Hi, I'd like you to start on a six-axis robot arm for spray painting. We'd sell it from the catalogue to small finishing shops: furniture, steel cabinets, bathtubs, machine covers. They can't keep painters and don't want a car-line robot. Think 200 a year. It's a mid-priced machine, so cost counts, but a robot that drips oil on a painted door costs us more. The painter should be able to teach it by leading the arm by hand.

It carries 5 kg on an ISO 9409-1-40-4-M6 tool flange. I want at least 2.3 m from the vertical turning axis to the middle of the wrist, and 135° of swing to each side. The wrist has to bend 80° either way in both directions and roll the gun 270° each way, so it can paint inside a cabinet. The three big axes should do 100°/s, the wrist bends 300°/s and the roll 600°/s. At full stretch the gun should come back to within 5 mm. The booth is full of solvent vapour, Zone 1, and overspray gets everywhere, so nothing in the arm may ignite it. The control cabinet stands outside the booth and is a separate job; it supplies motor power, 24 V and compressed air.

It bolts to a plain concrete floor on a patch no bigger than 1.3 m square, and must weigh under 900 kg with everything it stands on. We have the usual machine builder's shop, with machining, sheet metal, welding, paint and assembly. Foundries, forges, plastics and rubber moulders, gear cutters, heat treaters, electronics houses and the normal parts catalogues are all within reach.

# The design

**What reach and vapour ask for**

A 1,000 mm lower arm and 1,620 mm from elbow to wrist middle give the reach. With the elbow opened to its limit, the two lines lie 22.6° off straight: √(1.00² + 1.62² + 2 × 1.00 × 1.62 × cos 22.6°) = 2.57 m. The shoulder stands on the turning axis, so none of this is lost.

The payload alone asks 49 N × 2.65 m = 130 N m at the shoulder. With the arm's own weight I estimate 840 N m, to be confirmed by weighing. Every kilogram past the shoulder therefore counts, and every motor needs a room that vapour can't enter.

**Where the motors go**

| Choice | Taken | Rejected | Why |
|---|---|---|---|
| Forearm drive | In the turret, through a crank and rear link | At the elbow | Motor and large gear weigh about 25 kg; 1 m out they add 245 N m |
| Wrist drives | In the lower arm, with chains | At the wrist | Three drives of 2.2 kg add about 100 N m at the elbow, and need a purged room at the gun |
| Balance | Springs | Counterweight | 460 N m at a 0.4 m lever needs 117 kg, which breaks the 900 kg limit |
| Main reduction | Two spur stages, 72.4:1 | Compact reducer of about 120:1 | Rotor inertia felt by the painter's hand grows 2.7 times |

Crank, link, lower arm and forearm tail form a parallelogram, with the link pin 187 mm behind and 18 mm below the elbow. The forearm's moment goes straight to the turret.

**One gear train, three times**

Axes 1 to 3 share a train: 21:135 teeth at module 1.5, then 15:169 at module 2. A 9.5 N m motor gives 9.5 × 72.4 × 0.95 = 650 N m. At 112°/s it turns at 1,350 rpm. On axis 1 the large gear is fixed to the base and the motor walks round it.

Teeth stay as hobbed, on fixed centres, with 0.1 mm of play in each mesh. That is 0.7 mrad at each joint; on axis 1 it moves the gun 1.8 mm at full reach, of the 5 mm allowed. At rated torque the large gear's teeth carry 650 / 0.169 = 3.8 kN. I estimate 1,280 MPa on the flanks with shocks, so they are induction-hardened tooth by tooth, which keeps the wheel cold and round.

The turret rides on a bolted crossed-roller bearing, 160 × 295 × 35. Each shoulder shaft runs in two 100 mm taper roller bearings.

**Holding the arm up**

Two nested springs in each can give about 97 N/mm. With the lower arm 76° forward, the pack pulls 8.3 kN on a 56 mm crank: 460 N m. The forearm's crank carries an estimated 230 N m of the 840, which leaves about 150 N m for a 650 N m drive. The forearm has a pack of its own, on a 25 mm throw.

**Nine chains to a bending wrist**

Each wrist axis has three 8 mm pitch chains: up the lower arm, across the elbow housing, and along the forearm with tie rods in its straight runs. Mitre gears and two spur pairs carry axes 5 and 6 across the bends.

Axis 4 sets the chain size. Its 22-tooth sprocket has a pitch radius of 28.1 mm. A peak of 30 N m plus 120 N of pretension would pull 1,190 N, only 6% under the fatigue limit of 1,260 N, so the amplifier caps the peak at 25 N m: 25 / 0.0281 + 120 = 1,010 N. The 17 teeth used elsewhere would pull 1,270 N, past that limit. The brake has no such cap: set on a moving wrist, its 1.3 N m can pull 1.3 × 32 / 0.0218 + 120 = 2,030 N. Either a weaker brake has to be chosen, or the motors must stop the wrist before the brakes set.

The drive gives 0.64 × 32 × 0.85 × 22/17 = 22.5 N m, and I rate it at 19. A payload centred 100 mm ahead of the flange takes 49 N × 0.234 m = 11.5 N m, and bending the boot about 3 more.

**A long forearm that hardly bends**

Two folded 3 mm aluminium channels are welded into a tapering box. Even if its 116 × 126 mm tip section ran the whole way, the payload would bend it 49 × 1,463³ / (3 × 70,000 × 3.2 × 10⁶) = 0.23 mm. A cast root with a milled socket is bedded in epoxy on the housing's milled spigot, so the joint doesn't depend on folded faces.

**Running into the stops**

Buffers stand just past the ends of axes 1 to 3. The hardest blow is the loaded lower arm at full speed: an estimated 280 J and 63 kN at a 160 mm lever, or 10 kN m. The foot bolts stand 500 × 588 mm apart, so with the arm over a corner, the worst way, that pulls 10 × √(1/1.00² + 1/1.18²) = 13 kN on one of them. The floor plate spreads its anchors to 1,040 × 1,030 mm, which brings the concrete's share down to 6.8 kN; anchors to suit the floor have still to be chosen.

**Materials and processes at 200 a year**

Sand casting suits the large shapes: patterns are affordable, and the foundry asks for draft (1.2° here) and machining stock on the joint faces.

| Pieces | Material | Process |
|---|---|---|
| Base, turret pan and frame, arm foot, elbow crank, stop lug | Ductile iron | Sand-cast, milled |
| Gear cases and lids | Cast iron | Sand-cast, bored |
| Lower arm, elbow housing, forearm ends, end covers, connection box | Aluminium A356 | Sand-cast, milled |
| Forearm halves | Aluminium 5052 | Laser-cut, folded, welded |
| Large gears, lay wheels, wrist gears, shoulder shafts | 42CrMo4 | Turned or milled; gears hobbed |
| Pinion shafts, motor pinions | 16MnCr5 | Turned, hobbed, case-hardened, ground |
| Sprockets, king post, spring cranks, rod eyes | C45 | Turned or milled |
| Elbow shaft, countershaft, wrist cross shaft, pins | 100Cr6 | Hardened, ground |
| Floor plate, decks, link, spring cans | S235 | Laser-cut or sawn; some folded or welded |
| Wrist fork and head | Aluminium 7075 | Turned or milled |
| Valve plate, gun bracket, drain spout | Stainless 304 | Laser-cut or sawn; bracket folded |
| Domed covers | Conductive PP | Formed from sheet, routed |
| Wrist boot | Conductive FKM | Moulded |
| Hose clamps, chain shoes | Acetal | Milled |

The two gear cases are mounted half a turn apart, so case, lid and domed cover each need one pattern or mould.

**What we buy**

Servomotors with resolvers and brakes, planetary gearheads, bearings, seals, chains, mitre gears, buffers, pilot valves, paint regulators, conductive hoses, the enabling switch and the gun.

**Air, cables and paint**

Purge air enters the lower arm's motor room and returns through turret and base to a relief valve: 120 l/min for five minutes before power comes on. A pressure switch watches for 0.5 mbar. No motor or sensor sits beyond the lower arm.

Cables rise through the king post's 70 mm bore, with slack loops under the drum to take the twist. Paint and spray-air hoses run outside, where a burst one can be changed. Each is conductive, as is their sleeve, and has a burst pressure of at least 28 bar, four times the regulators' 7 bar. The sleeve's clamps are plastic, so a metal clip and a short wire earth each length of it to the nearest regulator; neither is in the model yet.

**Building and reaching it**

1. Floor plate, base, king post and bearing.
2. Turret pan, axis 1 gears, frame, motor, board and deck.
3. First gear case, lower arm with its wrist drives and crank, second gear case.
4. Forearm, link, wrist, then chains closed in place.
5. Spring packs, covers, hoses, boot and gun.

The rear deck lifts off over the motors of axes 1 and 3. A hatch in the elbow housing opens onto the turnbuckles, and the wrist drives pass through the lower arm's side windows. Each gear case has drain, level and filler plugs.

**Check against the brief**

| Target | Verdict |
|---|---|
| 5 kg on the standard flange | Met with its centre within 100 mm of the flange; with the peak capped at 25 N m the axis 4 chains have 20% in hand when driven, at the price of slower starts, but not yet when braked. A broken one drops the gun, so a mechanical catch at the wrist has to be worked out before release |
| Reach 2.3 m | Met, 2.57 m |
| Swing 135° each way | Met at the joint, 150°; the outside hoses' slack is to be tested |
| Wrist 80° and 270° | Met at the joints, 88° and 320°; whether the gun's hoses follow the full roll is to be tested |
| 100, 300 and 600°/s | Met one axis at a time: 112, 360 and 700°/s. Bending on both wrist axes at 300 while rolling at 600°/s can ask 7,950 rpm of the 5,000 rpm roll motor; whether slower combined moves will do is still to be asked of the buyer |
| Return within 5 mm | To be tested; gear play on axis 1 alone takes 1.8 mm, and play on the other axes and chain stretch come on top |
| Led by hand | To be tested; at full stretch with the payload about 150 N m stays unbalanced on axis 2, part of the forearm's 230 N m on axis 3, and the payload's 11.5 N m on axis 4. Lest it sink on the painter, the motors carry this weight, with the gun held to 250 mm/s, and the brakes set when he releases or clenches an intrinsically safe three-position enabling switch. He holds it in his free hand, on its own lead from a barrier in the cabinet |
| Zone 1 | To be tested and certified; plain PP covers could hold a charge that ignites vapour, so they are of black, carbon-filled PP, and bare washers press them onto bare metal seats, which earth them; each cover's resistance to earth is to be measured |
| No oil on the work | Missed; gears and wrist are sealed, but the oiled chains run open at the elbow, where they also gather overspray and can catch fingers; sheet guards on arm and forearm must cover them and lead their oil back into the arm. Their shape, their fixing and their clearance from the rear link and the arm's cross bar through the whole swing have to be worked out |
| Patch 1.3 m square | Met, 1.18 × 1.17 m |
| Under 900 kg | To be weighed; planned at 816 kg, of which 206 kg is the floor plate |
| 200 a year | Processes chosen for it |
| Middle price | Not costed; shop hours and suppliers' prices have to be added up |

The known weak spots are my own trades. At 700°/s the roll motor already turns at 4,940 of its 5,000 rpm, and bending the wrist also moves its chain, so the controller slows combined moves to keep it under that limit. Nine chains need tensioning. The boot is a wearing part whose life is unproven, and it needs an endurance run at full bend.

The model that follows has no elbow guards and no catch at the wrist, and both hold up its release. The torque cap and the speed for leading by hand are set in the cabinet before the first run.

design.py (build123d, millimetres) builds the pieces and their assembly, and ends with product, the parts list, where each made piece names the folder of its shop programs. Its other words: bodies: what moves as one, the first standing still; joins: how the copies of a body hold; joints: a tree, each at 0 in the pose drawn; loops: pins that close a linkage; couples: gears, screws, belts and cables; springs: their two ends; cables: drawn only; order: each copy with the way it comes from, and how far; show: about six seconds of the product at work; stands: false if it is held, hung or bolted down; mounted: what a wall, door or bench holds; slings: cloth or cord fast to two bodies; yearly: how many are made in a year; spec: the ratings, loads, sizes and flows of such a product; drives: what moves each axis; tools: tool points with their payload; tolerances: datums, sizes and fits that matter, by piece. Part 1 of 5:

FILE: design.py
"""Six-axis parallel-link painting robot, 5 kg, long forearm, on its floor plate."""
import math
from functools import cache

from build123d import *


# ---------------------------------------------------------------- axes and pose
SHOULDER_Z = 660  # axis 2 above the base plane
ARM_L = 1000  # axis 2 to axis 3
PITCH_X, WRIST_Z = 1561, 124  # axis 4 ahead of and above the elbow
WRIST_STEP = 53.85  # axis 4 to axis 5, which lies 1620 from the elbow
FLANGE_X = 80  # axis 5 to the tool face
LINK_PIN = (-187, -18)  # from the elbow, and on the crank from the shoulder
LEAN_BACK = 65  # of the 145 degrees of axis 2
BASE_TURN, LEAN, DROOP = -5, -6.5, 6.5  # base against turret; lower arm back; forearm below level

# ---------------------------------------------------------------- shop sizes
DRAFT = 1.2
SLOPE = math.tan(math.radians(DRAFT))
PITCHES = {3: 0.5, 4: 0.7, 5: 0.8, 6: 1, 8: 1.25, 10: 1.5, 12: 1.75, 14: 1.5, 16: 2, 20: 2.5}  # M14 is the fine thread of the oil plugs
CLEAR = {3: 3.4, 4: 4.5, 5: 5.5, 6: 6.6, 8: 9, 10: 11, 12: 13.5, 16: 17.5, 20: 22}
TAP_DRILL = {3: 2.5, 4: 3.3, 5: 4.2, 6: 5, 8: 6.8, 10: 8.5, 12: 10.2, 14: 12.5, 16: 14, 20: 17.5}
LEAD_IN = 0.5
EDGE_BREAK, SPOT_FACE = 0.3, 1.5  # on cut edges that a hand meets; under screw heads on a cast skin
TIGHT = 0.02  # bearing seats and ground pins
DOWEL_FLOAT = 1  # each way in a dowel's slot
SHRINK = 0.08  # bull gears on their hubs
BULL_KEY, LAY_KEY = (12, 8, 28, 5), (6, 6, 20, 3.5)  # DIN 6885 A: width, height, length, depth in the shaft; they back up the shrink fits
SPRING_PIN, SHIM = 4, 0.5
GASKET_T, GASKET_GAP = 1.5, 1.25
SPONGE_T, SPONGE_GAP = 3, 2
CORD, CORD_GROOVE = 2.5, (3.175, 1.9)  # small O-rings: their cord; width and depth of their groove
OIL_PLUG, PLUG_SEAT, PLUG_RING = 14, 20, 1.5  # DIN 908 plug, its spot face and its copper ring
NEEDLE_SEAT, BALL_SEAT, PIN_SEAT = 31.96, 51.98, 24.97
CUP_SEAT, LID_CUP_SEAT, PULLER_RELIEF = 139.96, 140.02, 130  # the shimmed cup slides; a puller's claws go behind either
WRIST_PIN, BUSH_SEAT, HUB_SEAT = 11.98, 14, 14.02  # 12 f7 and 14 H7 for ISO 3547 bushes; a mitre gear closes its hub by 0.02
BUFFER_L, HOME_PIN, MARK_T = 30, 3, 1.52


def polar(r, angle, about=(0, 0)):
    return about[0] + r * math.cos(math.radians(angle)), about[1] + r * math.sin(math.radians(angle))


def circle_of(r, count, start=0, about=(0, 0)):
    return [polar(r, start + 360 * k / count, about) for k in range(count)]


def corners(a, b, about=(0, 0)):
    return [(about[0] + i * a, about[1] + j * b) for i in (-1, 1) for j in (-1, 1)]


def heading(a, b):
    return math.degrees(math.atan2(b[1] - a[1], b[0] - a[0]))


# ---------------------------------------------------------------- base
PLATE_T, PLATE_X, PLATE_Y = 19.05, (-620, 560), (-620, 550)
PLATE_MIDDLE = sum(PLATE_X) / 2, sum(PLATE_Y) / 2
ANCHORS, LEVELLERS = corners(520, 515, PLATE_MIDDLE), circle_of(490, 4, 0, PLATE_MIDDLE)
ANCHOR_HOLE = 18
FOOT_X, FOOT_Y, FOOT_Z = 286, 330, (15, 45)
FOOT_BOLTS, FOOT_SEAT = corners(250, 294), 43
DRUM_R, DRUM_TOP, NECK_R, NECK_TOP = 296, 158, 162, 205
SLEW_D, SLEW_OD, SLEW_B, SLEW_Z = 160, 295, 35, 177  # crossed roller bearing
SLEW_INNER, SLEW_OUTER, SLEW_SEAT = circle_of(92, 12), circle_of(135, 12), SLEW_OD + 2 * TIGHT  # the seat centres the turret on the bull gear
SLEW_LAND, SLEW_GREASE = (142, 162, 213.5), (45, 225)  # radii and level of the face that the V-ring runs on; angles of the nipples
POST_Z, POST_FLANGE, POST_BOLTS = 174, 12, circle_of(69, 8)
BOX_X, BOX_Y, BOX_Z, BOX_SLOPE = (-454, -298), 160, (14, 104), 14
BOX_BOLTS = corners(112, 26, (0, 78))
BOX_LID_T, BOX_LID_L, BOX_SPACER, BOX_STRIP_X = 7.94, 156, 9, -400
BOX_LID_SCREWS = corners(62, 150, (78, 0))
GLAND_AT, PURGE_AT = (-340, 84), (-398, 56)
PURGE_SCREWS, GLAND_SCREWS = circle_of(38, 2, 50), circle_of(34, 2, 62)
RATING_AT, RATING_SIZE = (-55, 72), (130, 52)
RIM_GROOVE = (278, 5.556, 3.1)  # radius, width and depth, for a 4 mm O-ring
STOP_SCREWS, STOP_Z, STOP_Y, STOP_BUFFER = [(-216, 0), (-276, 0)], (174, 214), 17, (-350, 174)
STOP_PAD, STOP_CHEEK, STOP_SLOT = (-293, -196), 188, STOP_Y + 0.05  # the block is keyed into the base
SLEW_RANGE, SLEW_OVERRUN, SLEW_BUFFER_L = 150, 1.5, 50
LUG_Z, LUG_SCREWS, LUG_DOWELS = (158, 184, 219), [(x, side * y) for x, y in ((222, 26), (276, 34)) for side in (-1, 1)], [(276, -58), (276, 58)]
SLEW_HOME_Z, SLEW_HOME_PIN, POST_DOWELS = 194, 10, circle_of(69, 2, 22.5)
EARTH_AT = (-130, -305)
BOX_EARTH, TURRET_EARTH = (-364, -90), (-68, -82)

# ---------------------------------------------------------------- gear train of axes 1 to 3, measured from the motor's flange
FAST_M, MOTOR_TEETH, WHEEL_TEETH = 1.5, 21, 135
SLOW_M, PINION_TEETH, BULL_TEETH, SLOW_SHIFT = 2, 15, 169, 0.3
# Each mesh has 0.1 of play on fixed centres, 0.7 mrad at the joint. Only the two small pinions are quenched whole; a pair may grow or run out by 0.13 before it binds.
BACKLASH, PINION_BACKLASH = 0.02, 0.08  # off each wheel and each pinion; the shop has no gear grinder, so the teeth stay as hobbed
LAY_SEAT, WAVE_H = 52.02, 2.4  # the outer rings of a lay shaft slide in H7 seats, and a wave washer behind one of them takes up the end play
FAST_C, SLOW_C = FAST_M * (MOTOR_TEETH + WHEEL_TEETH) / 2, SLOW_M * (PINION_TEETH + BULL_TEETH) / 2
FAST_RATIO, SLOW_RATIO = WHEEL_TEETH / MOTOR_TEETH, BULL_TEETH / PINION_TEETH
BACK_T, JOINT_W, LID_T = 12, 74, 12
MOTOR_PINION_W, WHEEL_W, WHEEL_HUB_W = (12, 32), (14, 30), (11, 33)
PINION_W, PINION_SHAFT_W = (33, 71), (-4, 86)
BULL_W, BULL_T, BULL_HOLES, BULL_HOLE_D = 36, 31.75, circle_of(110, 6), 76
LAY_D = 25 + TIGHT / 2
CONE_D, CONE_TAPER, CONE_NUT, CONE_KEY = 16, 0.1, 10, (4, 9.3)  # the motor's 1:10 shaft end: its size, its thread, and the keyway's width and floor
BULL_FIXING = circle_of(135, 3, 30)
TAPER_D, TAPER_OD, TAPER_T = 100, 140, 25  # 32920
TAPER_W = (7, BULL_W + BULL_T + TAPER_T)
SHAFT_W, SHAFT_BORE, SHAFT_BOLTS = (-16, 110), 40, circle_of(38, 8, 22.5)
SHAFT_DOWELS, SHAFT_DOWEL_HOLE, BULL_KEY_W, LAY_KEY_W = circle_of(38, 2), 10.03, 52, 22
BOSS_W, LAY_BOSS_W = (-9, 108), -11
MOTOR_SIDE, MOTOR_L, MOTOR_PILOT, MOTOR_BOLT_R, MOTOR_FLANGE = 130, 173, 110, 72.5, 13

# ---------------------------------------------------------------- gear cases
CASE_Y, CASE_R, CASE_WALL, LOBE = 148, 198, 20, -50
LAY_AT, MOTOR_AT = polar(SLOW_C, LOBE), polar(SLOW_C + FAST_C, LOBE)
LAY_R, NOSE_R = 128, 84
MOTOR_TURN, MOTOR_SEAL_R = LOBE - 8, 59.25
MOTOR_BOLTS = circle_of(MOTOR_BOLT_R, 4, MOTOR_TURN + 45, MOTOR_AT)
FLANGE_W = (24, 39)
LID_SCREWS = [*(polar(187, LOBE + a) for a in (55, 90, 125, 155, 185, 215, 245, 275, 305)),
              *(polar(117, LOBE + a, LAY_AT) for a in (-80, 80)), *(polar(73, LOBE + a, MOTOR_AT) for a in (-68, 0, 68))]
LID_DOWELS = [polar(187, LOBE + 200), polar(73, LOBE + 22, MOTOR_AT)]
CASE_BOLTS = [polar(213, 213), polar(213, 235), polar(213, 262), polar(143, LOBE - 68, LAY_AT), polar(99, LOBE - 45, MOTOR_AT), polar(143, LOBE + 60, LAY_AT)]
CASE_DOWELS = [polar(213, 248.5), polar(155, LOBE + 47, LAY_AT)]  # they bring both shoulder shafts into line
ZERO_SCREWS = [(-54, 179), (-32, 179)]
EYE_W = 18
OIL_PORTS, OIL_PORT_W = [(MOTOR_AT[0], -287), (140, -50), (60, 150)], JOINT_W + LID_T - 1  # drain, level and filler; the bath covers both meshes and the lowest rollers

# ---------------------------------------------------------------- turret
TURRET_X, TURRET_Y = 304, 240
PAN_Z, DECK_Z, RIM_Z, FRAME_TOP = 222, 316, 549, 561
POST_KEY_Z = DECK_Z - BULL_KEY_W - POST_Z
PAN_TOP, HUB_TOP, PAN_FLOOR = DECK_Z - BACK_T, 236, 12
WALL_Y = CASE_Y + FLANGE_W[0]
PAN_BOLTS = [(x, y) for x in (-250, -125, 0, 125, 250) for y in (-228, 228)]
PAN_DOWELS = [(-200, 228), (200, -228)]
SLEW_LOBE = 174.5
SLEW_LAY = polar(SLOW_C, SLEW_LOBE)
PAN_SIDE, PAN_DRAIN = TURRET_Y + 2, (-215, PAN_Z + PAN_FLOOR + 7.5)
LANCE_D, LANCES = 10, {"Long grease lance": (203, 264), "Short grease lance": (118, 294)}  # length and level: they end at the teeth of pinion shaft and lay wheel
SLEW_MOTOR = polar(FAST_C, 250.5, SLEW_LAY)
DECK_T, DECK_R, DECK_BEND = 1.9, 226, 3
DECK_SCREWS = corners(297, 138) + corners(297, 52)
DECK_SEAM, STRAP_T = -62, 4.76  # the rear part comes off over the motors
STRAP_SCREWS = [(DECK_SEAM + x, y) for x in (-9, 9) for y in range(-140, 131, 45)]
RAMP_LEAN, DECK_RAMP = LEAN_BACK + 3, 209.5  # the ramps clear the link when the rear buffer is squeezed
SEAL_GAP, SEAL_GRIP, ROOM_Y = 4, 8, WALL_Y - 13
DECK_Y, DECK_NOTCH = ROOM_Y - SEAL_GAP, (16, 251)
YOKE_Y, YOKE_T, YOKE_TOP, YOKE_FOOT, YOKE_BOLTS = -120, 31.75, -140, (-42, 80), (-26, 64)  # stops of axis 2
ARM_RANGE, ARM_OVERRUN = (-LEAN_BACK, 145 - LEAN_BACK), 0.2  # of axis 2
CUSHION, CUSHION_PLATE, CUSHION_REACH = (100, 32, 30), (130, 4), 160  # block buffers: length, width, height; length and thickness of their plate; lever about the shoulder
CUSHION_SCREWS = [(-58, 0), (58, 0)]
DECK_GROMMET, ARM_GROMMET, GROMMET_R, GROMMET_L = (0, -70), (29, -45), 30, 16
COLLAR_WALL, COLLAR_Z = 2, (-6, 14)  # lifts the deck's grommet out of the wet
COLLAR_HOLE = GROMMET_R + COLLAR_WALL + 0.2
DRAIN_AT, DRAIN_D, DRAIN_Z, DRAIN_SEAL = (63, -85), 14, 339, 21  # the trough drains through the frame's pedestal and out of its side
SPOUT_D, SPOUT_L, SPOUT_SEAT = 16, 90, 14
BOX_GROMMET, HARNESS_R = (30, 79), 30
SLACK_AT, SLACK_R = (95, 113, 50), 100  # middle and radius of a cable's loop under the drum
END_T, END_SPOT_D = 6, 12
END_SCREWS = [*((y, 537) for y in (-208, -104, 0, 104, 208)), *((y, z) for y in (-230, 230) for z in (460, 338, 250))]
BOARD_AT, BOARD_SIZE, BOARD_T, BOARD_LIFT = (205, 100), (130, 90), 1.6, 12
BOARD_HOLES, BOARD_SUPPLY = corners(60, 40), (-56, 0)
BOARD_SOCKETS = [(x, y) for y in (-36, 36) for x in (-30, 0, 30)]
STRIP_AT, STRIP_HOLES = (20, 125), [(-70, 0), (70, 0)]
COVER_Y, COVER_T, COVER_HOLE = 186, 3, 11
COVER_NOTCH = (60, 563 - SHOULDER_Z)  # depth and top of the notch for the end covers
WING_END, BULGE_END, BULGE_HALF = 226 - SHOULDER_Z, 197 - SHOULDER_Z, 134  # the bulge's hem swings over the stop block
COVER_SCREWS = [((0, 158), 252), ((233, -273), 272), ((-233, -273), 272)]  # place, and the y of its seat
DOME_R, DOME_DROP, DOME_H, COVER_DRAFT, COVER_EDGE, WELL_RIM = 214, 6, 88, 3, 55, 8
WING, WING_H, WING_BLEND = [(316, -520), (316, -84, 64), (180, -6)], 107, 45
CROWN = [(300, DOME_H), (-85, DOME_H, 120), (-185, WING_H, 60), (-600, WING_H)]
BULGE_R, BULGE_H, BULGE_DRAFT, BULGE_EDGE, BULGE_ROOT = 119, 157, 16, 34, 18

# ---------------------------------------------------------------- spring packs
PACK_Y, ANCHOR_DROP, SPIGOT = 290, 410, 4
THROWS = {2: 56, 3: 25}
ROD_L = {2: 288, 3: 319}
CAN_D, CAN_WALL, CAN_Z = 88.9, 3.2, (30, 293)
CAN_HOLE, CAN_SCREW_Z, CAN_SCREW_ANGLES = 8.2, 42, (25, 155, 205, 335)
SPRING_TOP, SPRING_LONGEST = 287, 223
# Two springs of opposite hand nest in each can: 100 N/mm, from 4 kN at dead centre to 9 kN, 750 MPa at most.
OUTER_COIL, INNER_COIL = (80, 12, 10.5, 265), (54, 8.5, 15.5, 258)  # outside, wire, active coils, free length
EYE_T, EYE_L, PISTON_T, RACE_L = 24, 45, 10, 26.5

# ---------------------------------------------------------------- lower arm and link
ARM_X, ARM_Y, ARM_Z = 130, 138, (270, 790)
LEG_Y, FOOT_T = (105, 135), 25
LEG_SEAT, LEG_SEAT_DEPTH = 125 + TIGHT, 18  # H7; the outer ring of the 61820 floats both ways between the two shoulder shafts
LEG_EDGES = ((-76, -84), (-126, 190)), ((76, -84), (107, 190))  # rear and front
ARM_BOLTS = [(x, y) for x in (-76, -20, 76) for y in (-84, 84)]
ARM_DOWELS, FOOT_SCREW = [(-48, -84), (-48, 84)], (88, 258)
GROOVE_X, GROOVE_Y = -38, 25  # the link swings into this groove
CHEEK_Y, CHEEK_R, CHEEK_SEAT = (87, 108), 48, 90
CHEEK_TIE, CHEEK_TIE_D = (11, 915), 16  # it passes between the two runs of each chain
CAP_T, CAP_SCREWS = 6, circle_of(38, 4, 45)
PAD_Y, PAD_Z, PAD_SIZE, SIDE_T = 139, 675, (256, 200), 4.76
SIDE_SCREWS = corners(86, 88) + corners(118, 55)
SIDE_WINDOW, TUBE_HOLE = (108, 80, 8), (19, 830)
PILOT_AT, PILOT_SCREWS, PILOT_SIZE = (-88, -10), [(0, -41), (0, 41)], (15, 35, 35)  # half width, half length, height
FITTINGS, SILENCER_AT = [(-66, 46), (-62, 22), (8, 70), (-48, 34)], (-58, -51)
SPARE_PORTS = [(x, 6 - 10 * k) for x in (-69, -53) for k in range(5)]
VALVES, VALVE_SCREWS = [(76, 20), (12, -25), (-54, -45)], [(0, -22), (0, 22)]
CLAMP_HOLES, CLAMP_SEAT, HOSE_D, HOSE_H, CUFF_H = [(0, -27), (0, 27)], 10.5, 34, 38, 34
TOP_CLAMP, LOW_CLAMP = (-66, 52), (76, -20)
SPLASH_Z, SPLASH_SIZE, SPLASH_T, SPLASH_SCREWS = 445, (230, 230), 4.76, corners(60, 55)
POINTER_AT, POINTER_SCREWS = (-48, 238), [(-9, 0), (9, 0)]
WEB_Y, DRIVE_PAD = (-9, 2), (-31.5, 104, 599, 750)  # the web carries the wrist drives on a milled pad
FEED_W, SPLASH_FEED_Y, PAD_FEED_Y, PAD_FEED_Z = 20, 123, -12, 635  # inside ribs lead metal from the risers to the pads
WEB_EARTH, ROOF_EARTH = (-16, 630), (20, -45)
LINK_SECTION, LINK_WALL, LINK_NECK = (40, 40), 3, 80
CLEVIS_Y, CRANK_Y, TAIL_Y = 21, 36, 58
ELBOW_RANGE, ELBOW_OVERRUN = (-63, 32), 0.5  # of axis 3
CRANK_STOP, CRANK_STOP_Y, STOP_PAD_Y = (175, 54), (78, 100), 56  # the buffers' seats: along and beside the crank; their middle and the top of their bosses

# ---------------------------------------------------------------- forearm
HOUSING_Y, HOUSING_WALL, HOUSING_X, BELLY_Z = 84, 6, 330, 44
REAR_EDGE = ((-216, 56), (-175, 208))
HUB_Y, KEEL_Y = 86, 68
ELBOW_MARK, POINTER_PIN = polar(62, 67), (6, -10)  # the pointer meets the mark with the forearm 21 degrees down
HATCH_AT, HATCH_SIZE, HATCH_Y, HATCH_SCREWS = (170, 124), (42, 72), (HUB_Y, HOUSING_Y + 14), [(0, -58), (0, 58)]
HATCH_T, HATCH_SPOT_D, HATCH_RIM = HATCH_Y[1] - HATCH_Y[0], 11, 7
HATCH_WINDOW = [half - HATCH_RIM for half in HATCH_SIZE]  # an even rim with an ear at each screw
REAR_LID_SCREWS = corners(72, 46, (0, 79))
COUNTER_AT, COUNTER_END = (-94.5, WRIST_Z), -74
GUIDE_X, GUIDE_T, GUIDE_SCREWS = 140, 16, (80, 117)
TUBE_X, TUBE_L, TUBE_T, TUBE_R = 332, 990, 3.04, 18
TUBE_ROOT, TUBE_TIP = (76, 78), (58, 63)  # half width, half height
TUBE_TILT = math.degrees(math.atan2(TUBE_ROOT[1] - TUBE_TIP[1], TUBE_L))
TUBE_SCREWS = [(18, z) for z in (-50, -20, 20, 50)]
ROOT_L, SOCKET, SOCKET_L, SOCKET_WAY, GLUE_GAP = 80, (68, 70, 12), 64, (58, 60, 8), 0.15  # the tube's cast root: half sizes and corner of its milled socket and of the way through
LIP_L, LIP_GAP = 10, 0.8  # root and nose back their welds with a lip, which leaves the folded halves this much a side
TUBE_CLAMPS, REGULATOR_X, CLINCH_HOLE = (240, 570), 968, 6.4
REGULATOR_PLATE, PLATE_SCREW_X, TUBE_DRAIN = (-138, 22, -32, 32, 4), -126, (960, -25)
NOSE_X, NOSE_SEAM, NOSE_SCREW, NOSE_VENT = 1452, 1424, (1361, 133), (1376, 99)
WINDOW = (48, 34, 6.5)  # the chains' way through nose and fork
FORK_SCREWS, FORK_DOWELS = corners(20, 43), [(0, -43), (0, 43)]

# ---------------------------------------------------------------- wrist drives, chain 05B-1
CHAIN_P, ROLLER_D, TOOTH_W = 8, 5, 2.7
ROLLER_SEAT, SEAT_MOUTH = 2.6, (6, 5)
SMALL, MIDDLE, LARGE = 17, 22, 25  # teeth
ARM_PLANE, ELBOW_PLANE, FORE_PLANE = {4: 43, 5: 33, 6: 13}, {4: 53, 5: 23, 6: -23}, {4: 43, 5: 33, 6: -33}
DRIVE_REACH, DRIVE_ANGLE = {4: 371.7, 5: 291.7, 6: 291.7}, {4: -82.8, 5: -75, 6: -90}
DRIVE_AT = {n: polar(DRIVE_REACH[n], DRIVE_ANGLE[n], (0, ARM_L)) for n in (4, 5, 6)}
# Each drive slides 1 up and 5 down in its holes, which takes up 12 mm of its chain.
DRIVE_PLAY, DRIVE_HOLES, DRIVE_SETBACK, CLAMP_T = 6, [(x, z - 2) for x, z in DRIVE_AT.values()], {4: 0, 5: 0, 6: 12.7}, 3.04
# Each elbow chain has a shoe on a screw of its own; 25 mm of stroke take up 8 mm.
SHOE_ALONG, SHOE_OUT, SHOE_W, SHOE_RIB, RIB_OUT, RIB_EARTH_Y = 63, (34.45, 47), 12, (2.6, 1.5), (48, 60), -46
TWIN_HUB, THRUST_T = 4.2, 1.5
STACK_BOSS, STACK_END = 24, TWIN_HUB + THRUST_T + 0.1  # radius of the bosses beside a stack of sprockets; from its outer rows to their milled faces
ELBOW_FACES, COUNTER_FACES = ((row - STACK_END, ELBOW_PLANE[4] + STACK_END) for row in (ELBOW_PLANE[6], FORE_PLANE[6]))
SUPPORT_T, SUPPORT_SEAT, SUPPORT_BEARING = 30, 28.5, (25, 37, 7)  # a 6805 beside the sprocket of axis 4 takes its chain's pull off the gearhead
PLATE_EDGES = (-4.2, 3.5)  # of a chain, inside and outside its pitch line
PITCH_CHAIN_END, FORE_CHAIN_END = 220, 256  # chain from each sprocket to the tie rods; all three wrist axes move the chain of axis 6
GEARHEAD_L, GEARHEAD_RATIO, GEARHEAD_NOSE, NOSE_L = 20, 32, 50, 28
INPUT_HUB_R, INPUT_HUB_Z, INPUT_SLIT = 17, (-18, -8), 1  # the gearhead's clamping hub, for a 14 mm motor shaft
INPUT_SCREW, INPUT_SEAT, KEY_HOLE = (11, -13), 4, 7.6  # place and seat of its M4 screw; the hole that the key reaches it through
SERVO_L, SERVO_BOLTS = 96, circle_of(35, 4, 45)
MITRE_M, MITRE_TEETH, MITRE_Z, MITRE_BORE, MITRE_OFFSET = 2, 20, (14, 23.5), 18, 4
MITRE_HUB, KNURL_L = MITRE_BORE + 0.03, 7
DRIVE_KEY = (5, 9.3)  # DIN 6885 keyway: width, and its floor from the axis
WRIST_M, WRIST_PINION, WRIST_WHEEL, ROLL_PINION, ROLL_WHEEL = 1.5, 28, 44, 31, 41
ROLL_SHIFT = 0.5  # profile shift, off the pinion and onto the wheel: pinion and small guards pass the chains' pins, 8.6 long to ISO 606
MITRE_PLAY, END_PLAY = 0.04, 0.02  # a graded shim behind each mitre gear is picked for this much play in the mesh
KNUCKLE_Z, FLANGE_SEAT, HUB_END = 11, 10.15, 11.2
PITCH_HOME, YAW_HOME, ROLL_HOME = -18.5, -20, -21  # a pin through these holes holds each axis at zero
WRIST_PINION_Z, YAW_WHEEL_Z, MITRE_ROW = (23.5, 37.7), (30, 38), FORE_PLANE[5] - MITRE_OFFSET
ROLL_GEAR_Z, SHIM_ROOM = (23.5, 30.5), SHIM + END_PLAY
MITRE_BACK = FORE_PLANE[5] + TOOTH_W / 2
PITCH_SEAT, KING_SEAT, KING_HEAD, PITCH_PINS, YAW_PIN = 12, 12, 12.03, (0, 38.4), (18, 0)
LINK_X, LINK_PIN_DEPTH, KNOCK_OUT = (-13, WRIST_STEP + 11), 36, 4.5  # a punch reaches the link's pin from the front
DRIVE_SET_Z, HEAD_SET_X = -7, 46  # set screws
STUB_Z, YAW_SCREWS = {1: WRIST_PINION_Z[1] + SHIM_ROOM, -1: ROLL_GEAR_Z[1] + SHIM_ROOM}, [(18, -9), (18, 9)]
GUARD_T = {"Small guard": 4.8, "Large guard": 2.28}
FORK_Y, FORK_R, FORK_X, FORK_CHEEK = (48, 55), 58.5, -48, 31.5
HEAD_X, HEAD_R, HEAD_BLOCK_X, HEAD_ARM_Z, SPINDLE_D = (25, 64), 27, 37, 22.5, 20 + TIGHT / 2
HEAD_FLAT, HEAD_FLAT_X = 20, 56  # the head's flats pass the fork's cheeks at each end of axis 5
END_CAP_T, END_CAP_SINK = 2.5, 9
TOOL_SCREWS, TOOL_DOWEL, TOOL_D, TOOL_RECESS = circle_of(20, 4, 45), (20, 0), 49.98, 25  # ISO 9409-1-40-4-M6
BRACKET_T, BRACKET_Y, BRACKET_L, GUN_SCREWS = 4.76, 32, 104, (72, 92)
BRACKET_HALF, BRACKET_BEND, BRACKET_BORE = 24, 5, 12
BRACKET_EDGE = [(24, BRACKET_HALF), (60, 13), (BRACKET_L, 13)]


# ================================================================ features
WAY = {"X": Vector(1, 0, 0), "Y": Vector(0, 1, 0), "Z": Vector(0, 0, 1)}
CUT = Mode.SUBTRACT


def across(axis, level):
    """The sketch plane square to an axis; it has the two other coordinates in their order."""
    return {"X": Plane.YZ.offset(level), "Y": Plane.XZ.offset(-level), "Z": Plane.XY.offset(level)}[axis]


def sites(facing, level, points=((0, 0),)):
    """Places on a face that looks along "+Z", "-Y" and so on."""
    plane, way = across(facing[1], level), WAY[facing[1]] * (1 if facing[0] == "+" else -1)
    return [Plane(plane.from_local_coords(p), x_dir=plane.x_dir, z_dir=way).location for p in points]


def site(facing, level, point=(0, 0)):
    return sites(facing, level, [point])[0]


def moved(points, by):
    return [(x + by[0], y + by[1]) for x, y in points]


def outline(*points):
    """A polygon; a third number rounds that corner."""
    if sum(a[0] * b[1] - b[0] * a[1] for a, b in zip(points, points[1:] + points[:1])) < 0:
        points = points[::-1]
    with BuildSketch() as sketch:
        Polygon(*[p[:2] for p in points], align=None)
        for x, y, r in (p for p in points if len(p) > 2 and p[2]):
            fillet(sketch.vertices().sort_by_distance((x, y, 0))[0], r)
    return sketch.sketch


def rect(x0, x1, y0, y1, r=0):
    return outline((x0, y0, r), (x1, y0, r), (x1, y1, r), (x0, y1, r))


def centred(half_x, half_y, r=0, at=(0, 0)):
    return rect(at[0] - half_x, at[0] + half_x, at[1] - half_y, at[1] + half_y, r)


def disc(r, *at):
    with BuildSketch() as sketch:
        with Locations(*(at or [(0, 0)])):
            Circle(r)
    return sketch.sketch


def lever(a, ra, b, rb):
    """Two circles and the tangents between them."""
    along, spread = heading(a, b), math.degrees(math.acos((ra - rb) / math.dist(a, b)))
    with BuildSketch() as sketch:
        with BuildLine():
            big = ThreePointArc(polar(ra, along + spread, a), polar(ra, along + 180, a), polar(ra, along - spread, a))
            small = ThreePointArc(polar(rb, along - spread, b), polar(rb, along, b), polar(rb, along + spread, b))
            Line(big @ 1, small @ 0)
            Line(small @ 1, big @ 0)
        make_face()
    return sketch.sketch


def pad(sketch, axis, start, end, draft=0, mode=Mode.ADD):
    """Extrudes a sketch along an axis; with draft it narrows toward the end."""
    plane = across(axis, start)
    solid = extrude(sketch, abs(end - start), dir=(0, 0, 1), taper=draft, mode=Mode.PRIVATE)
    if plane.z_dir.dot(WAY[axis]) * (end - start) < 0:
        solid = solid.mirror(Plane.XY)
    add(plane * solid, mode=mode)


def pocket(sketch, axis, start, end, draft=0):
    pad(sketch, axis, start, end, draft, CUT)


def turned(*points):
    """Revolves (radius, z) points about Z; a third number chamfers that corner."""
    line = []
    for before, p, after in zip(points[-1:] + points, points, points[1:] + points[:1]):
        line += [polar(p[2], heading(p, q), p) for q in (before, after)] if len(p) > 2 else [p]
    revolve(Plane.XZ * outline(*line), Axis.Z)


def holes(places, d, depth):
    with Locations(*places):
        Cylinder(d / 2, depth, align=(Align.CENTER, Align.CENTER, Align.MAX), mode=CUT)


def tapped(places, size, depth):
    """Blind threads, with the tap drill's run-out under them."""
    holes(places, size, depth)
    holes(places, TAP_DRILL[size], depth + 2 * PITCHES[size])


def seat(place, d, depth):
    """A bore with a lead-in."""
    holes([place], d, depth)
    with Locations(place):
        Cone(d / 2, d / 2 + LEAD_IN, LEAD_IN, align=(Align.CENTER, Align.CENTER, Align.MAX), mode=CUT)


def dowel_slot(dowels):
    """The second dowel of a pair lies in a slot that points at the first, so their distance may stray"""
    first, second = dowels
    ends = [polar(side * DOWEL_FLOAT, heading(first, second), second) for side in (-1, 1)]
    return lever(ends[0], (8 + TIGHT) / 2, ends[1], (8 + TIGHT) / 2)


def dowel_seats(dowels, start, end):
    """A reamed hole and a slot, along Z."""
    pocket(disc((8 + TIGHT) / 2, dowels[0]), "Z", start, end)
    pocket(dowel_slot(dowels), "Z", start, end)


def key_shape(key, at=0):
    width, _, length, _ = key
    return lever((0, at - (length - width) / 2), width / 2, (0, at + (length - width) / 2), width / 2)


def keyseats(key, d, z, *sides):
    """In a shaft along Z, on its -X or +X side."""
    for side in sides:
        pocket(key_shape(key, z), "X", side * (d / 2 - key[3]), side * (d / 2 + 1))


def keyway_floor(key, d):
    return round(d / 2 + key[1] - key[3] + 0.3, 1)


def keyways(key, d, start, end, *sides):
    for side in sides:
        pocket(rect(0, side * keyway_floor(key, d), -key[0] / 2, key[0] / 2), "Z", start, end)


def tip_radius(module, teeth, shift=0):
    return module * (teeth / 2 + 1 + shift)


def tooth_angle(r, module, teeth, shift=0, backlash=BACKLASH):
    """Half the angle of a 20 degree involute tooth at radius r."""
    alpha = math.radians(20)
    roll = math.acos(min(module * teeth / 2 * math.cos(alpha) / r, 1))
    thickness = module * (math.pi / 2 + 2 * shift * math.tan(alpha)) - backlash
    return math.degrees(thickness / (module * teeth) + math.tan(alpha) - alpha - math.tan(roll) + roll)


def gear_teeth(module, teeth, start, end, shift=0, backlash=BACKLASH):
    """Cuts the gaps of a spur gear, with a tooth on +X."""
    tip = tip_radius(module, teeth, shift)
    root, base = tip - 2.25 * module, module * teeth / 2 * math.cos(math.radians(20))
    low = max(root, base)
    radii = (low, 0.6 * low + 0.4 * tip, tip)
    with BuildSketch(mode=Mode.PRIVATE) as gaps:
        Circle(tip + 1)
        edges = []
        for k in range(teeth):
            a, b = 360 * k / teeth, 360 * (k + 1) / teeth
            up, down, after = ([polar(r, mid + side * tooth_angle(r, module, teeth, shift, backlash)) for r in (root, *radii)] for mid, side in ((a, -1), (a, 1), (b, -1)))
            edges += [Edge.make_three_point_arc(*up[1:]), Edge.make_line(up[3], down[3]), Edge.make_three_point_arc(*down[:0:-1]), Edge.make_line(down[0], after[0])]
            if base > root:
                edges += [Edge.make_line(*up[:2]), Edge.make_line(*down[:2])]
        add(Face(Wire(edges)), mode=CUT)
    pocket(gaps.sketch, "Z", start, end)


def chain_radius(teeth):
    return CHAIN_P / 2 / math.sin(math.pi / teeth)


def sprocket_tip(teeth):
    return round(chain_radius(teeth) + 1.5, 1)


def sprocket_teeth(teeth, *rows):
    """Cuts the roller seats of ISO 606 chain 05B, with a seat on +X."""
    gap = lever((chain_radius(teeth) + SEAT_MOUTH[0], 0), SEAT_MOUTH[1], (chain_radius(teeth), 0), ROLLER_SEAT)
    for z in rows:
        pocket(Sketch([Rot(0, 0, 360 * k / teeth) * gap.face() for k in range(teeth)]), "Z", z - TOOTH_W / 2, z + TOOTH_W / 2)


def sleeve(outer, bore, length, edge=0.3):
    with BuildPart() as part:
        turned((bore / 2, 0), (outer / 2, 0, edge), (outer / 2, length, edge), (bore / 2, length))
    return part.part


def ground_pin(d, length, thread=0):
    with BuildPart() as part:
        add(sleeve(d, 0, length, 0.8))
        if thread:
            tapped([site("+Z", length), site("-Z", 0)], thread, 2 * thread)
    return part.part


def flat_plate(sketch, thickness, *drilled):
    with BuildPart() as part:
        extrude(sketch, thickness)
        for d, points in drilled:
            holes(sites("+Z", thickness, points), d, thickness)
    return part.part


# ================================================================ base
BASE_WAY = centred(85, 34, 12, (0, 82))  # for the cables
SLEW_NIPPLES = [Rot(0, 0, a) * site("+X", NECK_R + 0.5, (0, SLEW_Z + SLEW_B / 2)) for a in SLEW_GREASE]


def floor_plate_blank():
    return flat_plate(rect(*PLATE_X, *PLATE_Y, 5), PLATE_T, (20, FOOT_BOLTS), (16, LEVELLERS))


def make_floor_plate():
    with BuildPart() as part:
        add(floor_plate_blank())
        chamfer(part.faces().sort_by(Axis.Z)[-1].outer_wire().edges(), EDGE_BREAK)
        for place in sites("+Z", PLATE_T, ANCHORS):
            seat(place, ANCHOR_HOLE, PLATE_T)
    return part.part


def base_casting(stock=0):
    low, high = FOOT_Z
    with BuildPart() as part:
        pad(centred(FOOT_X, FOOT_Y, 24), "Z", low, high, DRAFT)
        for at in corners(FOOT_X - 71, FOOT_Y - 61):
            pad(centred(70, 60, 23, at), "Z", low, -stock, DRAFT)
        pad(disc(FOOT_X - 2), "Z", low, -stock, DRAFT)  # this rim closes the drum on the floor plate
        revolve(Plane.XZ * outline((0, low), (DRUM_R, low), (DRUM_R - 5, DRUM_TOP, 10), (NECK_R + 1, 174, 6), (NECK_R, NECK_TOP + stock), (0, NECK_TOP + stock)), Axis.Z)
        pad(rect(BOX_X[1] - 8, -200, -BOX_Y, BOX_Y), "Z", low, DRUM_TOP - 2, DRAFT)  # seat of the connection box
        pad(rect(*STOP_PAD, -33, 33, 6), "Z", 140, STOP_CHEEK, DRAFT)
        pocket(centred(400, STOP_SLOT - stock) & rect(-400, STOP_PAD[1] + 2, -50, 50), "Z", STOP_CHEEK, STOP_Z[0] + stock, DRAFT * bool(stock))
        pocket(rect(-400, BOX_X[1] - stock, -200, 200), "Z", 0, 200)
        revolve(Plane.XZ * outline((0, -10), (272, -10), (268, 134, 16), (0, 142)), Axis.Z, mode=CUT)
        pocket(disc(SLEW_OD / 2 - 3), "Z", SLEW_Z + stock, 220)
        pocket(disc(47), "Z", 120, 220)
        pocket(BASE_WAY, "X", -320, -230)  # cable way
    return part.part


def make_base():
    with BuildPart() as part:
        add(base_casting())
        seat(site("+Z", NECK_TOP), SLEW_SEAT, NECK_TOP - SLEW_Z)
        holes(sites("+Z", SLEW_Z), 243, SLEW_Z - POST_Z)
        seat(site("+Z", POST_Z), 100, 12)
        tapped(sites("+Z", SLEW_Z, SLEW_OUTER), 10, 24)
        tapped(sites("+Z", POST_Z, POST_BOLTS), 8, 21)
        holes(sites("+Z", POST_Z, POST_DOWELS), 10 - TIGHT, 19)
        holes([site("+X", NECK_R + 1, (0, SLEW_HOME_Z))], SLEW_HOME_PIN, 8)
        holes(SLEW_NIPPLES, 6, 16)
        r, width, depth = RIM_GROOVE
        pocket(disc(r + width / 2) - disc(r - width / 2), "Z", 0, depth)
        tapped(sites("+Z", STOP_Z[0], STOP_SCREWS), 10, 22)
        holes(sites("+Z", FOOT_Z[1], FOOT_BOLTS), 44, FOOT_Z[1] - FOOT_SEAT)
        holes(sites("+Z", FOOT_Z[1], FOOT_BOLTS), CLEAR[20], FOOT_Z[1])
        tapped(sites("+Z", FOOT_Z[1], [EARTH_AT]), 8, 17)
        tapped(sites("-X", BOX_X[1], BOX_BOLTS), 8, 18)
    return part.part


BOX_TOP = Pos(BOX_X[0], 0, BOX_Z[1]) * Rot(0, -BOX_SLOPE, 0)
BOX_WALL = 10


def connection_box_casting(stock=0):
    (x0, x1), z0 = BOX_X, BOX_Z[0]
    with BuildPart() as part:
        pad(outline((x0 - 2, -BOX_Y - 6), (x1 + 6, -BOX_Y - 6), (x1 + 6, BOX_Y + 6), (x0 - 2, BOX_Y + 6)), "Z", z0, 155, DRAFT)
        if not stock:
            pad(rect(x0 - 9, x1, -BOX_Y, BOX_Y), "Z", 0, 200, mode=Mode.INTERSECT)
        extrude(BOX_TOP * Pos(0, 0, stock) * centred(300, 300), 100, mode=CUT)
        pocket(rect(x0 + 9, x1 - BOX_WALL, -BOX_Y + 18, BOX_Y - 18, 10), "Z", z0 + 10, 200)
    return part.part


def make_connection_box():
    with BuildPart() as part:
        add(connection_box_casting())
        holes(sites("+X", BOX_X[1], BOX_BOLTS), CLEAR[8], BOX_WALL)
        holes([site("+X", BOX_X[1], BOX_GROMMET)], 2 * HARNESS_R, BOX_WALL)
        tapped([BOX_TOP * s for s in sites("+Z", 0, BOX_LID_SCREWS)], 6, 14)
        for side in ("-Y", -BOX_Y), ("+Y", BOX_Y):
            holes([site(*side, GLAND_AT)], 32, 18)
            tapped([site(*side, GLAND_AT) * Pos(*p) for p in GLAND_SCREWS], 6, 12)
        holes([site("-Y", -BOX_Y, PURGE_AT)], 24, 18)
        tapped(sites("-Y", -BOX_Y, moved(PURGE_SCREWS, PURGE_AT)), 6, 12)
        holes(sites("+Z", BOX_Z[0] + 10, [(BOX_STRIP_X, u) for u, _ in STRIP_HOLES]), 4, 10)
        holes([site("+Z", BOX_Z[0] + 10, BOX_EARTH)], 8, 10)
    return part.part


def make_box_lid():
    return flat_plate(rect(0, BOX_LID_L, -BOX_Y, BOX_Y, 5), BOX_LID_T, (CLEAR[6], BOX_LID_SCREWS))


def make_box_gasket():
    """Closed-cell FKM sponge. Spacers at the screws leave it squeezed by a third, and between them the lid bows by 0.2"""
    return flat_plate(rect(0, BOX_LID_L, -BOX_Y, BOX_Y, 5) - rect(10, BOX_LID_L - 7, 18 - BOX_Y, BOX_Y - 18, 10), SPONGE_T, (BOX_SPACER, BOX_LID_SCREWS))


def make_rating_plate():
    return flat_plate(centred(RATING_SIZE[0] / 2, RATING_SIZE[1] / 2, 3), MARK_T)


def make_stop_block():
    low, high = STOP_Z
    with BuildPart() as part:
        pad(outline((STOP_PAD[1], low), (STOP_PAD[1], high, 4), (-292, high, 12), (-318, 192, 20), (-404, 190, 14), (-404, 142, 8), (-334, 150, 6), (-298, low, 12)), "Y", -STOP_Y, STOP_Y)
        holes(sites("+Z", high, STOP_SCREWS), CLEAR[10], high - low)
        holes(sites("+Z", high, STOP_SCREWS), 17.5, 20)
        holes([site("+Y", STOP_Y, STOP_BUFFER)], 8, 2 * STOP_Y)
    return part.part


def stop_lug_casting(stock=0):
    """Each flank meets a buffer squarely, just past an end of axis 1"""
    (low, waist, top), along = LUG_Z, 180 - SLEW_RANGE - SLEW_OVERRUN

    def flank(out, behind=0):
        return (*polar(STOP_Y + SLEW_BUFFER_L - (top + stock - STOP_BUFFER[1]) * SLOPE + behind, along - 90, polar(out, along)), 5)

    tip, root = [flank(368), flank(368, 14)], (296, 30, 12)
    half, ear = [flank(200), *tip, root], [flank(322), *tip, (*polar(48, heading(tip[1], root), tip[1]), 5)]
    with BuildPart() as part:
        pad(outline(*half, *[(x, -y, r) for x, y, r in half[::-1]]), "Z", top + stock, waist, DRAFT)
        for side in (-1, 1):
            pad(outline(*[(x, side * y, r) for x, y, r in ear]), "Z", top + stock, low, DRAFT)
    return part.part


LUG_HOME = site("+X", 296, (0, SLEW_HOME_Z))  # a pin through it into the base's neck holds axis 1 at zero


def make_stop_lug():
    with BuildPart() as part:
        add(stop_lug_casting())
        tapped(sites("+Z", LUG_Z[2], LUG_SCREWS), 10, 23)
        holes(sites("+Z", LUG_Z[2], LUG_DOWELS), 10 - TIGHT, 17)
        holes([LUG_HOME], SLEW_HOME_PIN, 95)
    return part.part


def king_post_blank():
    top = DECK_Z - BULL_W - POST_Z
    with BuildPart() as part:
        turned((35, -10, 2), (49.98, -10, 1), (49.98, 0), (78, 0, 0.5), (78, POST_FLANGE, 0.5), (60, POST_FLANGE), (60, top - BULL_T, 2),
               (50 + SHRINK / 2, top - BULL_T), (50 + SHRINK / 2, top, 1), (35, top, 2))
    return part.part


def make_king_post():
    """Holds the fixed gear of axis 1; the harness twists in its bore"""
    with BuildPart() as part:
        add(king_post_blank())
        holes(sites("+Z", POST_FLANGE, POST_BOLTS), CLEAR[8], POST_FLANGE)
        holes(sites("+Z", POST_FLANGE, POST_DOWELS), 10 + TIGHT, POST_FLANGE)
        keyseats(BULL_KEY, TAPER_D, POST_KEY_Z, -1, 1)
    return part.part


# ================================================================ gear trains
def bull_gear_blank(bore=TAPER_D):
    return flat_plate(disc(tip_radius(SLOW_M, BULL_TEETH, -SLOW_SHIFT)), BULL_T, (bore, [(0, 0)]), (BULL_HOLE_D, BULL_HOLES), (CLEAR[6], BULL_FIXING))


def make_bull_gear():
    """The rated torque puts 1280 MPa on its flanks, shocks included. They are induction-hardened to 56 HRC tooth by tooth, so the wheel stays cold and round."""
    with BuildPart() as part:
        add(bull_gear_blank())
        gear_teeth(SLOW_M, BULL_TEETH, 0, BULL_T, -SLOW_SHIFT)
        keyways(BULL_KEY, TAPER_D, 0, BULL_T, -1, 1)
    return part.part


def pinion_shaft_blank():
    (a, d), (b, c), r = PINION_SHAFT_W, PINION_W, LAY_D / 2
    tip = tip_radius(SLOW_M, PINION_TEETH, SLOW_SHIFT)
    with BuildPart() as part:
        turned((0, a), (r, a, 1), (r, b), (tip, b), (tip, c), (r, c), (r, d, 1), (0, d))
    return part.part


def make_pinion_shaft():
    with BuildPart() as part:
        add(pinion_shaft_blank())
        gear_teeth(SLOW_M, PINION_TEETH, *PINION_W, SLOW_SHIFT, PINION_BACKLASH)
        keyseats(LAY_KEY, LAY_D, LAY_KEY_W, 1)
    return part.part

def lay_wheel_blank():
    (a, d), (b, c), tip = WHEEL_HUB_W, WHEEL_W, tip_radius(FAST_M, WHEEL_TEETH)
    with BuildPart() as part:
        turned((12.48, a, 0.5), (16.5, a), (16.5, b), (tip, b), (tip, c), (24, c), (24, d, 0.5), (12.48, d, 0.5))
    return part.part


def make_lay_wheel():
    with BuildPart() as part:
        add(lay_wheel_blank())
        gear_teeth(FAST_M, WHEEL_TEETH, *WHEEL_W)
        keyways(LAY_KEY, LAY_D, *WHEEL_HUB_W, 1)
    return part.part


def cone_radius(w):
    return (CONE_D - CONE_TAPER * (w - MOTOR_PINION_W[0])) / 2


def motor_pinion_blank(stock=0):
    (a, b), tip = MOTOR_PINION_W, tip_radius(FAST_M, MOTOR_TEETH)
    with BuildPart() as part:
        turned((cone_radius(a) - stock, a, 0.5 + stock), (tip, a), (tip, b), (cone_radius(b) - stock, b))
    return part.part


def make_motor_pinion():
    """A nut draws it cold onto the motor's 1:10 taper, which then holds 70 N m; the key backs that up."""
    with BuildPart() as part:
        add(motor_pinion_blank())
        gear_teeth(FAST_M, MOTOR_TEETH, *MOTOR_PINION_W, backlash=PINION_BACKLASH)
        pocket(rect(0, CONE_KEY[1], -CONE_KEY[0] / 2, CONE_KEY[0] / 2), "Z", *MOTOR_PINION_W)
    return part.part


def shoulder_shaft_blank():
    (a, b), r, collar = SHAFT_W, (TAPER_D + TIGHT) / 2, TAPER_W[0] + TAPER_T
    hub, bore = (TAPER_D + SHRINK) / 2, SHAFT_BORE / 2
    with BuildPart() as part:
        turned((bore, a, 0.5), (r, a, 1), (r, collar), (56, collar), (56, BULL_W), (hub, BULL_W), (hub, BULL_W + BULL_T - 1), (r, BULL_W + BULL_T), (r, b, 1), (bore, b, 0.5))
    return part.part


def make_shoulder_shaft():
    with BuildPart() as part:
        add(shoulder_shaft_blank())
        holes(sites("+Z", SHAFT_W[1], SHAFT_BOLTS), CLEAR[10], SHAFT_W[1] - SHAFT_W[0])
        holes(sites("-Z", SHAFT_W[0], SHAFT_DOWELS), 10 - TIGHT, 16)
        keyseats(BULL_KEY, TAPER_D, BULL_KEY_W, -1, 1)
    return part.part


def pear(grow=0):
    with BuildSketch() as sketch:
        add(disc(CASE_R + grow))
        add(lever(LAY_AT, LAY_R + grow, MOTOR_AT, NOSE_R + grow))
        fillet([v for v in sketch.vertices() if abs(math.dist((v.X, v.Y), LAY_AT) - LAY_R - grow) + abs(math.hypot(v.X, v.Y) - CASE_R - grow) < 0.01], 12)
    return sketch.sketch


def lay_seat(place, sprung=False):
    """Seat of a 6205: in the motor's wall it is relieved for the inner ring, opposite it has room for the wave washer."""
    depth = PINION_SHAFT_W[1] + WAVE_H - JOINT_W if sprung else BACK_T - PINION_SHAFT_W[0]
    seat(place, LAY_SEAT, depth)
    if not sprung:
        holes([place], 42, depth + 2)


def case_flange():
    return pear(28) & rect(-300, 288, -400, FRAME_TOP - SHOULDER_Z)


def gear_case_casting(stock=0):
    part_w = FLANGE_W[1]
    with BuildPart() as part:
        pad(pear(), "Z", part_w, 0, DRAFT)
        pad(disc(80, MOTOR_AT), "Z", 1, -stock, DRAFT)
        pad(pear(), "Z", part_w, JOINT_W + stock, DRAFT)
        pad(case_flange(), "Z", part_w, FLANGE_W[0] - stock, DRAFT)
        pocket(pear(-CASE_WALL), "Z", JOINT_W + 3, BACK_T, DRAFT)
        pad(disc(79), "Z", BACK_T, 28 + stock, DRAFT)
        pad(disc(79), "Z", 1, BOSS_W[0] - stock, DRAFT)
        pad(disc(36, LAY_AT), "Z", 1, LAY_BOSS_W, 5)
        pad(rect(-21, 21, 173, CASE_R + 2 + stock), "Z", part_w, 0, DRAFT)  # boss of the lifting eye
        if not stock:
            pocket(centred(30, 10, 0, (0, CASE_R + 11)), "Z", -10, 50)
        pocket(disc(57), "Z", -20, 40)
        pocket(disc(MOTOR_PILOT / 2 - 3, MOTOR_AT), "Z", -20, 40)
    return part.part


EYE_SITE = site("+Y", CASE_R + 1, (0, EYE_W))


def make_gear_case():
    with BuildPart() as part:
        add(gear_case_casting())
        seat(site("+Z", 28), CUP_SEAT, 28 - TAPER_W[0])
        holes([site("+Z", TAPER_W[0])], PULLER_RELIEF, 2)
        seat(site("-Z", BOSS_W[0]), 120, 20)
        lay_seat(site("+Z", BACK_T, LAY_AT))
        seat(site("-Z", 0, MOTOR_AT), MOTOR_PILOT, BACK_T)
        pocket(disc(MOTOR_SEAL_R + CORD_GROOVE[0] / 2, MOTOR_AT) - disc(MOTOR_SEAL_R - CORD_GROOVE[0] / 2, MOTOR_AT), "Z", 0, CORD_GROOVE[1])
        holes(sites("-Z", 0, MOTOR_BOLTS[1:3]), 8, BACK_T)
        tapped(sites("-Z", 0, MOTOR_BOLTS[::3]), 8, 15)
        tapped(sites("+Z", JOINT_W, LID_SCREWS), 8, 16)
        holes(sites("+Z", JOINT_W, LID_DOWELS), 8 - TIGHT, 14)
        holes(sites("+Z", FLANGE_W[1], CASE_BOLTS), CLEAR[12], FLANGE_W[1] - FLANGE_W[0])
        dowel_seats(CASE_DOWELS, *FLANGE_W)
        tapped(sites("-Z", 0, ZERO_SCREWS), 4, 8)
        holes([EYE_SITE], 16, 28)
    return part.part


def gear_lid_casting(stock=0):
    with BuildPart() as part:
        pad(pear(stock * SLOPE - 1), "Z", JOINT_W - stock, JOINT_W + LID_T, DRAFT)
        pad(disc(84), "Z", JOINT_W, BOSS_W[1] + stock, 5)
        pad(disc(38, LAY_AT), "Z", JOINT_W, 95, 5)
        for at, y in COVER_SCREWS[:2]:
            pad(disc(13, at) if at[0] == 0 else disc(9, at), "Z", JOINT_W, y - CASE_Y + stock, DRAFT)
        pocket(disc(57), "Z", 60, 120)
    return part.part


def make_gear_lid():
    with BuildPart() as part:
        add(gear_lid_casting())
        seat(site("-Z", JOINT_W), LID_CUP_SEAT, TAPER_W[1] + SHIM - JOINT_W)
        holes([site("-Z", TAPER_W[1] + SHIM)], PULLER_RELIEF, 2)
        holes(sites("-Z", JOINT_W, OIL_PORTS), OIL_PLUG, LID_T)
        holes(sites("-Z", OIL_PORT_W, OIL_PORTS), PLUG_SEAT, 2)
        seat(site("+Z", BOSS_W[1]), 120, 20)
        lay_seat(site("-Z", JOINT_W, LAY_AT), sprung=True)
        holes(sites("-Z", JOINT_W, LID_SCREWS), CLEAR[8], LID_T)
        dowel_seats(LID_DOWELS, JOINT_W, JOINT_W + LID_T)
        tapped([site("+Z", y - CASE_Y, at) for at, y in COVER_SCREWS[:2]], 8, 18)
    return part.part


# ================================================================ turret
HORN_Y = PACK_Y - EYE_T / 2 - 0.5
ANCHOR_SITES = [site(side, y, (0, SHOULDER_Z - ANCHOR_DROP)) for side, y in (("-Y", -HORN_Y), ("+Y", HORN_Y))]
LANCE_SITES, PAN_PLUG = sites("+Y", PAN_SIDE, [(SLEW_LAY[0], z) for _, z in LANCES.values()]), site("+Y", TURRET_Y, PAN_DRAIN)


def end_sites(keep, out=0):
    return [s for side, x in (("-X", -TURRET_X - out), ("+X", TURRET_X + out)) for s in sites(side, x, [p for p in END_SCREWS if keep(p[1])])]


def turret_pan_casting(stock=0):
    """The gear room of axis 1, with a horn for each spring pack"""
    with BuildPart() as part:
        pad(centred(TURRET_X + 6, PAN_SIDE), "Z", PAN_Z, PAN_TOP + stock, DRAFT)
        pad(centred(26, HORN_Y + 6), "Z", PAN_Z, SHOULDER_Z - ANCHOR_DROP + 22, DRAFT)
        if not stock:
            pad(centred(TURRET_X, HORN_Y), "Z", 200, 400, mode=Mode.INTERSECT)
        pocket(centred(TURRET_X - 12, 217, 40), "Z", PAN_TOP + 3, PAN_Z + PAN_FLOOR, DRAFT)
        pad(disc(104), "Z", PAN_Z, HUB_TOP + stock, DRAFT)
        pad(disc(38, SLEW_LAY), "Z", PAN_Z, DECK_Z - JOINT_W + stock, 5)
        pad(outline((204, -42, 8), (298, -90, 8), (298, 90, 8), (204, 42, 8)), "Z", PAN_Z, LUG_Z[2] - stock, DRAFT)
        pad(disc(SLEW_LAND[1]), "Z", PAN_Z, SLEW_LAND[2] - stock, DRAFT)
        pocket(disc(SLEW_LAND[0] + stock * SLOPE), "Z", SLEW_LAND[2] - stock, PAN_Z, DRAFT)
        pad(disc(106), "Z", PAN_Z, SLEW_Z + SLEW_B - 5 - stock, DRAFT)
        pocket(disc(65), "Z", 190, 250)
    return part.part


def make_turret_pan():
    top = SLEW_Z + SLEW_B
    with BuildPart() as part:
        add(turret_pan_casting())
        pocket(disc(110) - disc(SLEW_D / 2 - TIGHT), "Z", top, top - 5)
        seat(site("+Z", HUB_TOP), 150, HUB_TOP - PAN_Z)
        lay_seat(site("+Z", DECK_Z - JOINT_W, SLEW_LAY), sprung=True)
        holes(LANCE_SITES, LANCE_D + TIGHT, 28)
        holes([PAN_PLUG], OIL_PLUG, 26)
        holes([PAN_PLUG * Pos(0, 0, 3)], PLUG_SEAT, 3)
        holes(sites("+Z", HUB_TOP, SLEW_INNER), CLEAR[10], HUB_TOP - top)
        for d, points in (CLEAR[10], LUG_SCREWS), (10 + TIGHT, LUG_DOWELS):
            holes(sites("-Z", LUG_Z[2], points), d, PAN_Z + PAN_FLOOR - LUG_Z[2])
        tapped(sites("+Z", PAN_TOP, PAN_BOLTS), 10, 21)
        holes(sites("+Z", PAN_TOP, PAN_DOWELS), 8 - TIGHT, 14)
        tapped(ANCHOR_SITES, 20, 33)
        tapped(end_sites(lambda z: z < PAN_TOP), 6, 12)
    return part.part


def grease_lance(name):
    """Leads grease from a nipple outside the pan to a mesh of axis 1"""
    with BuildPart() as part:
        pad(disc(LANCE_D / 2) - disc(TAP_DRILL[6] / 2), "Z", 0, -LANCES[name][0])
        holes([site("+Z", 0)], 6, 8)
    return part.part


def make_long_grease_lance():
    return grease_lance("Long grease lance")


def make_short_grease_lance():
    return grease_lance("Short grease lance")


NEAR, FAR = Rot(90, 0, 0), Rot(0, 0, 180) * Rot(90, 0, 0)  # Z points out of the turret's sides
CASES = {2: Pos(0, 0, SHOULDER_Z) * NEAR * Pos(0, 0, CASE_Y), 3: Pos(0, 0, SHOULDER_Z) * FAR * Pos(0, 0, CASE_Y)}
YOKE_SCREWS, PEDESTAL_TOP, PEDESTAL_HALF, MOAT = [(x, YOKE_Y) for x in YOKE_BOLTS], SHOULDER_Z - DECK_R - DECK_T, 16, 1.5
LAY_BOSS_TOP = DECK_Z + 14
SPOUT = site("-Y", -WALL_Y, (DRAIN_AT[0], DRAIN_Z))


def turret_frame_casting(stock=0):
    """The purged motor room; the gear cases close its sides"""
    x, top = TURRET_X + stock, FRAME_TOP + stock
    with BuildPart() as part:
        pad(centred(x + 0.5, TURRET_Y), "Z", DECK_Z, PAN_TOP - stock, DRAFT)
        pad(centred(x, TURRET_Y) - centred(TURRET_X - 14, 300), "Z", DECK_Z, COVER_NOTCH[1] + SHOULDER_Z - 3)
        pad(centred(x, WALL_Y), "Z", DECK_Z, top)
        if stock:
            pad(rect(15 - TURRET_X, TURRET_X - 15, DECK_Z + 1, top, 10), "Y", -WALL_Y - stock, WALL_Y + stock)
        else:
            pad(centred(x, 300), "Z", 200, 600, mode=Mode.INTERSECT)
        pocket(centred(TURRET_X - 14, ROOM_Y, 5), "Z", DECK_Z, top)
        pocket(centred(x, ROOM_Y - stock), "Z", RIM_Z + stock, top)
        pocket(centred(ROOM_Y - 5, 94, 20, (0, 431)), "X", -x, x)
        for case in CASES.values():
            extrude(case * Pos(0, 0, 5) * pear(2), 30, mode=CUT)
        pocket(centred(177, 200), "Z", FRAME_TOP - 5, top + 1)  # blunts the saddles' tips
        pad(disc(36, SLEW_LAY), "Z", DECK_Z - 1, LAY_BOSS_TOP, 5)
        pad(rect(*YOKE_FOOT, YOKE_Y - PEDESTAL_HALF, YOKE_Y + PEDESTAL_HALF, 3), "Z", DECK_Z, PEDESTAL_TOP + stock)  # pedestal of the stop yoke
        pad(lever((DRAIN_AT[0], YOKE_Y + 8), PEDESTAL_HALF, DRAIN_AT, PEDESTAL_HALF), "Z", DECK_Z, PEDESTAL_TOP + stock)
        pad(rect(*YOKE_FOOT, -ROOM_Y, YOKE_Y), "Z", DECK_Z, DECK_Z + 56)  # ties it to the wall
        pocket(centred(MOTOR_SIDE / 2 + 0.5, MOTOR_SIDE / 2 + 0.5, 8, SLEW_MOTOR), "Z", DECK_Z - MOAT, DECK_Z)  # frees the motor's faced seat
        for sketch in disc(60, SLEW_MOTOR), *(lever(SLEW_MOTOR, 30, at, 6) for at in circle_of(MOTOR_BOLT_R, 4, 45, SLEW_MOTOR)):
            pad(sketch, "Z", DECK_Z - MOAT, DECK_Z + stock)
        pocket(disc(HARNESS_R - 3), "Z", 290, 330)
        pocket(disc(MOTOR_PILOT / 2 - 3, SLEW_MOTOR), "Z", 290, 330)
    return part.part
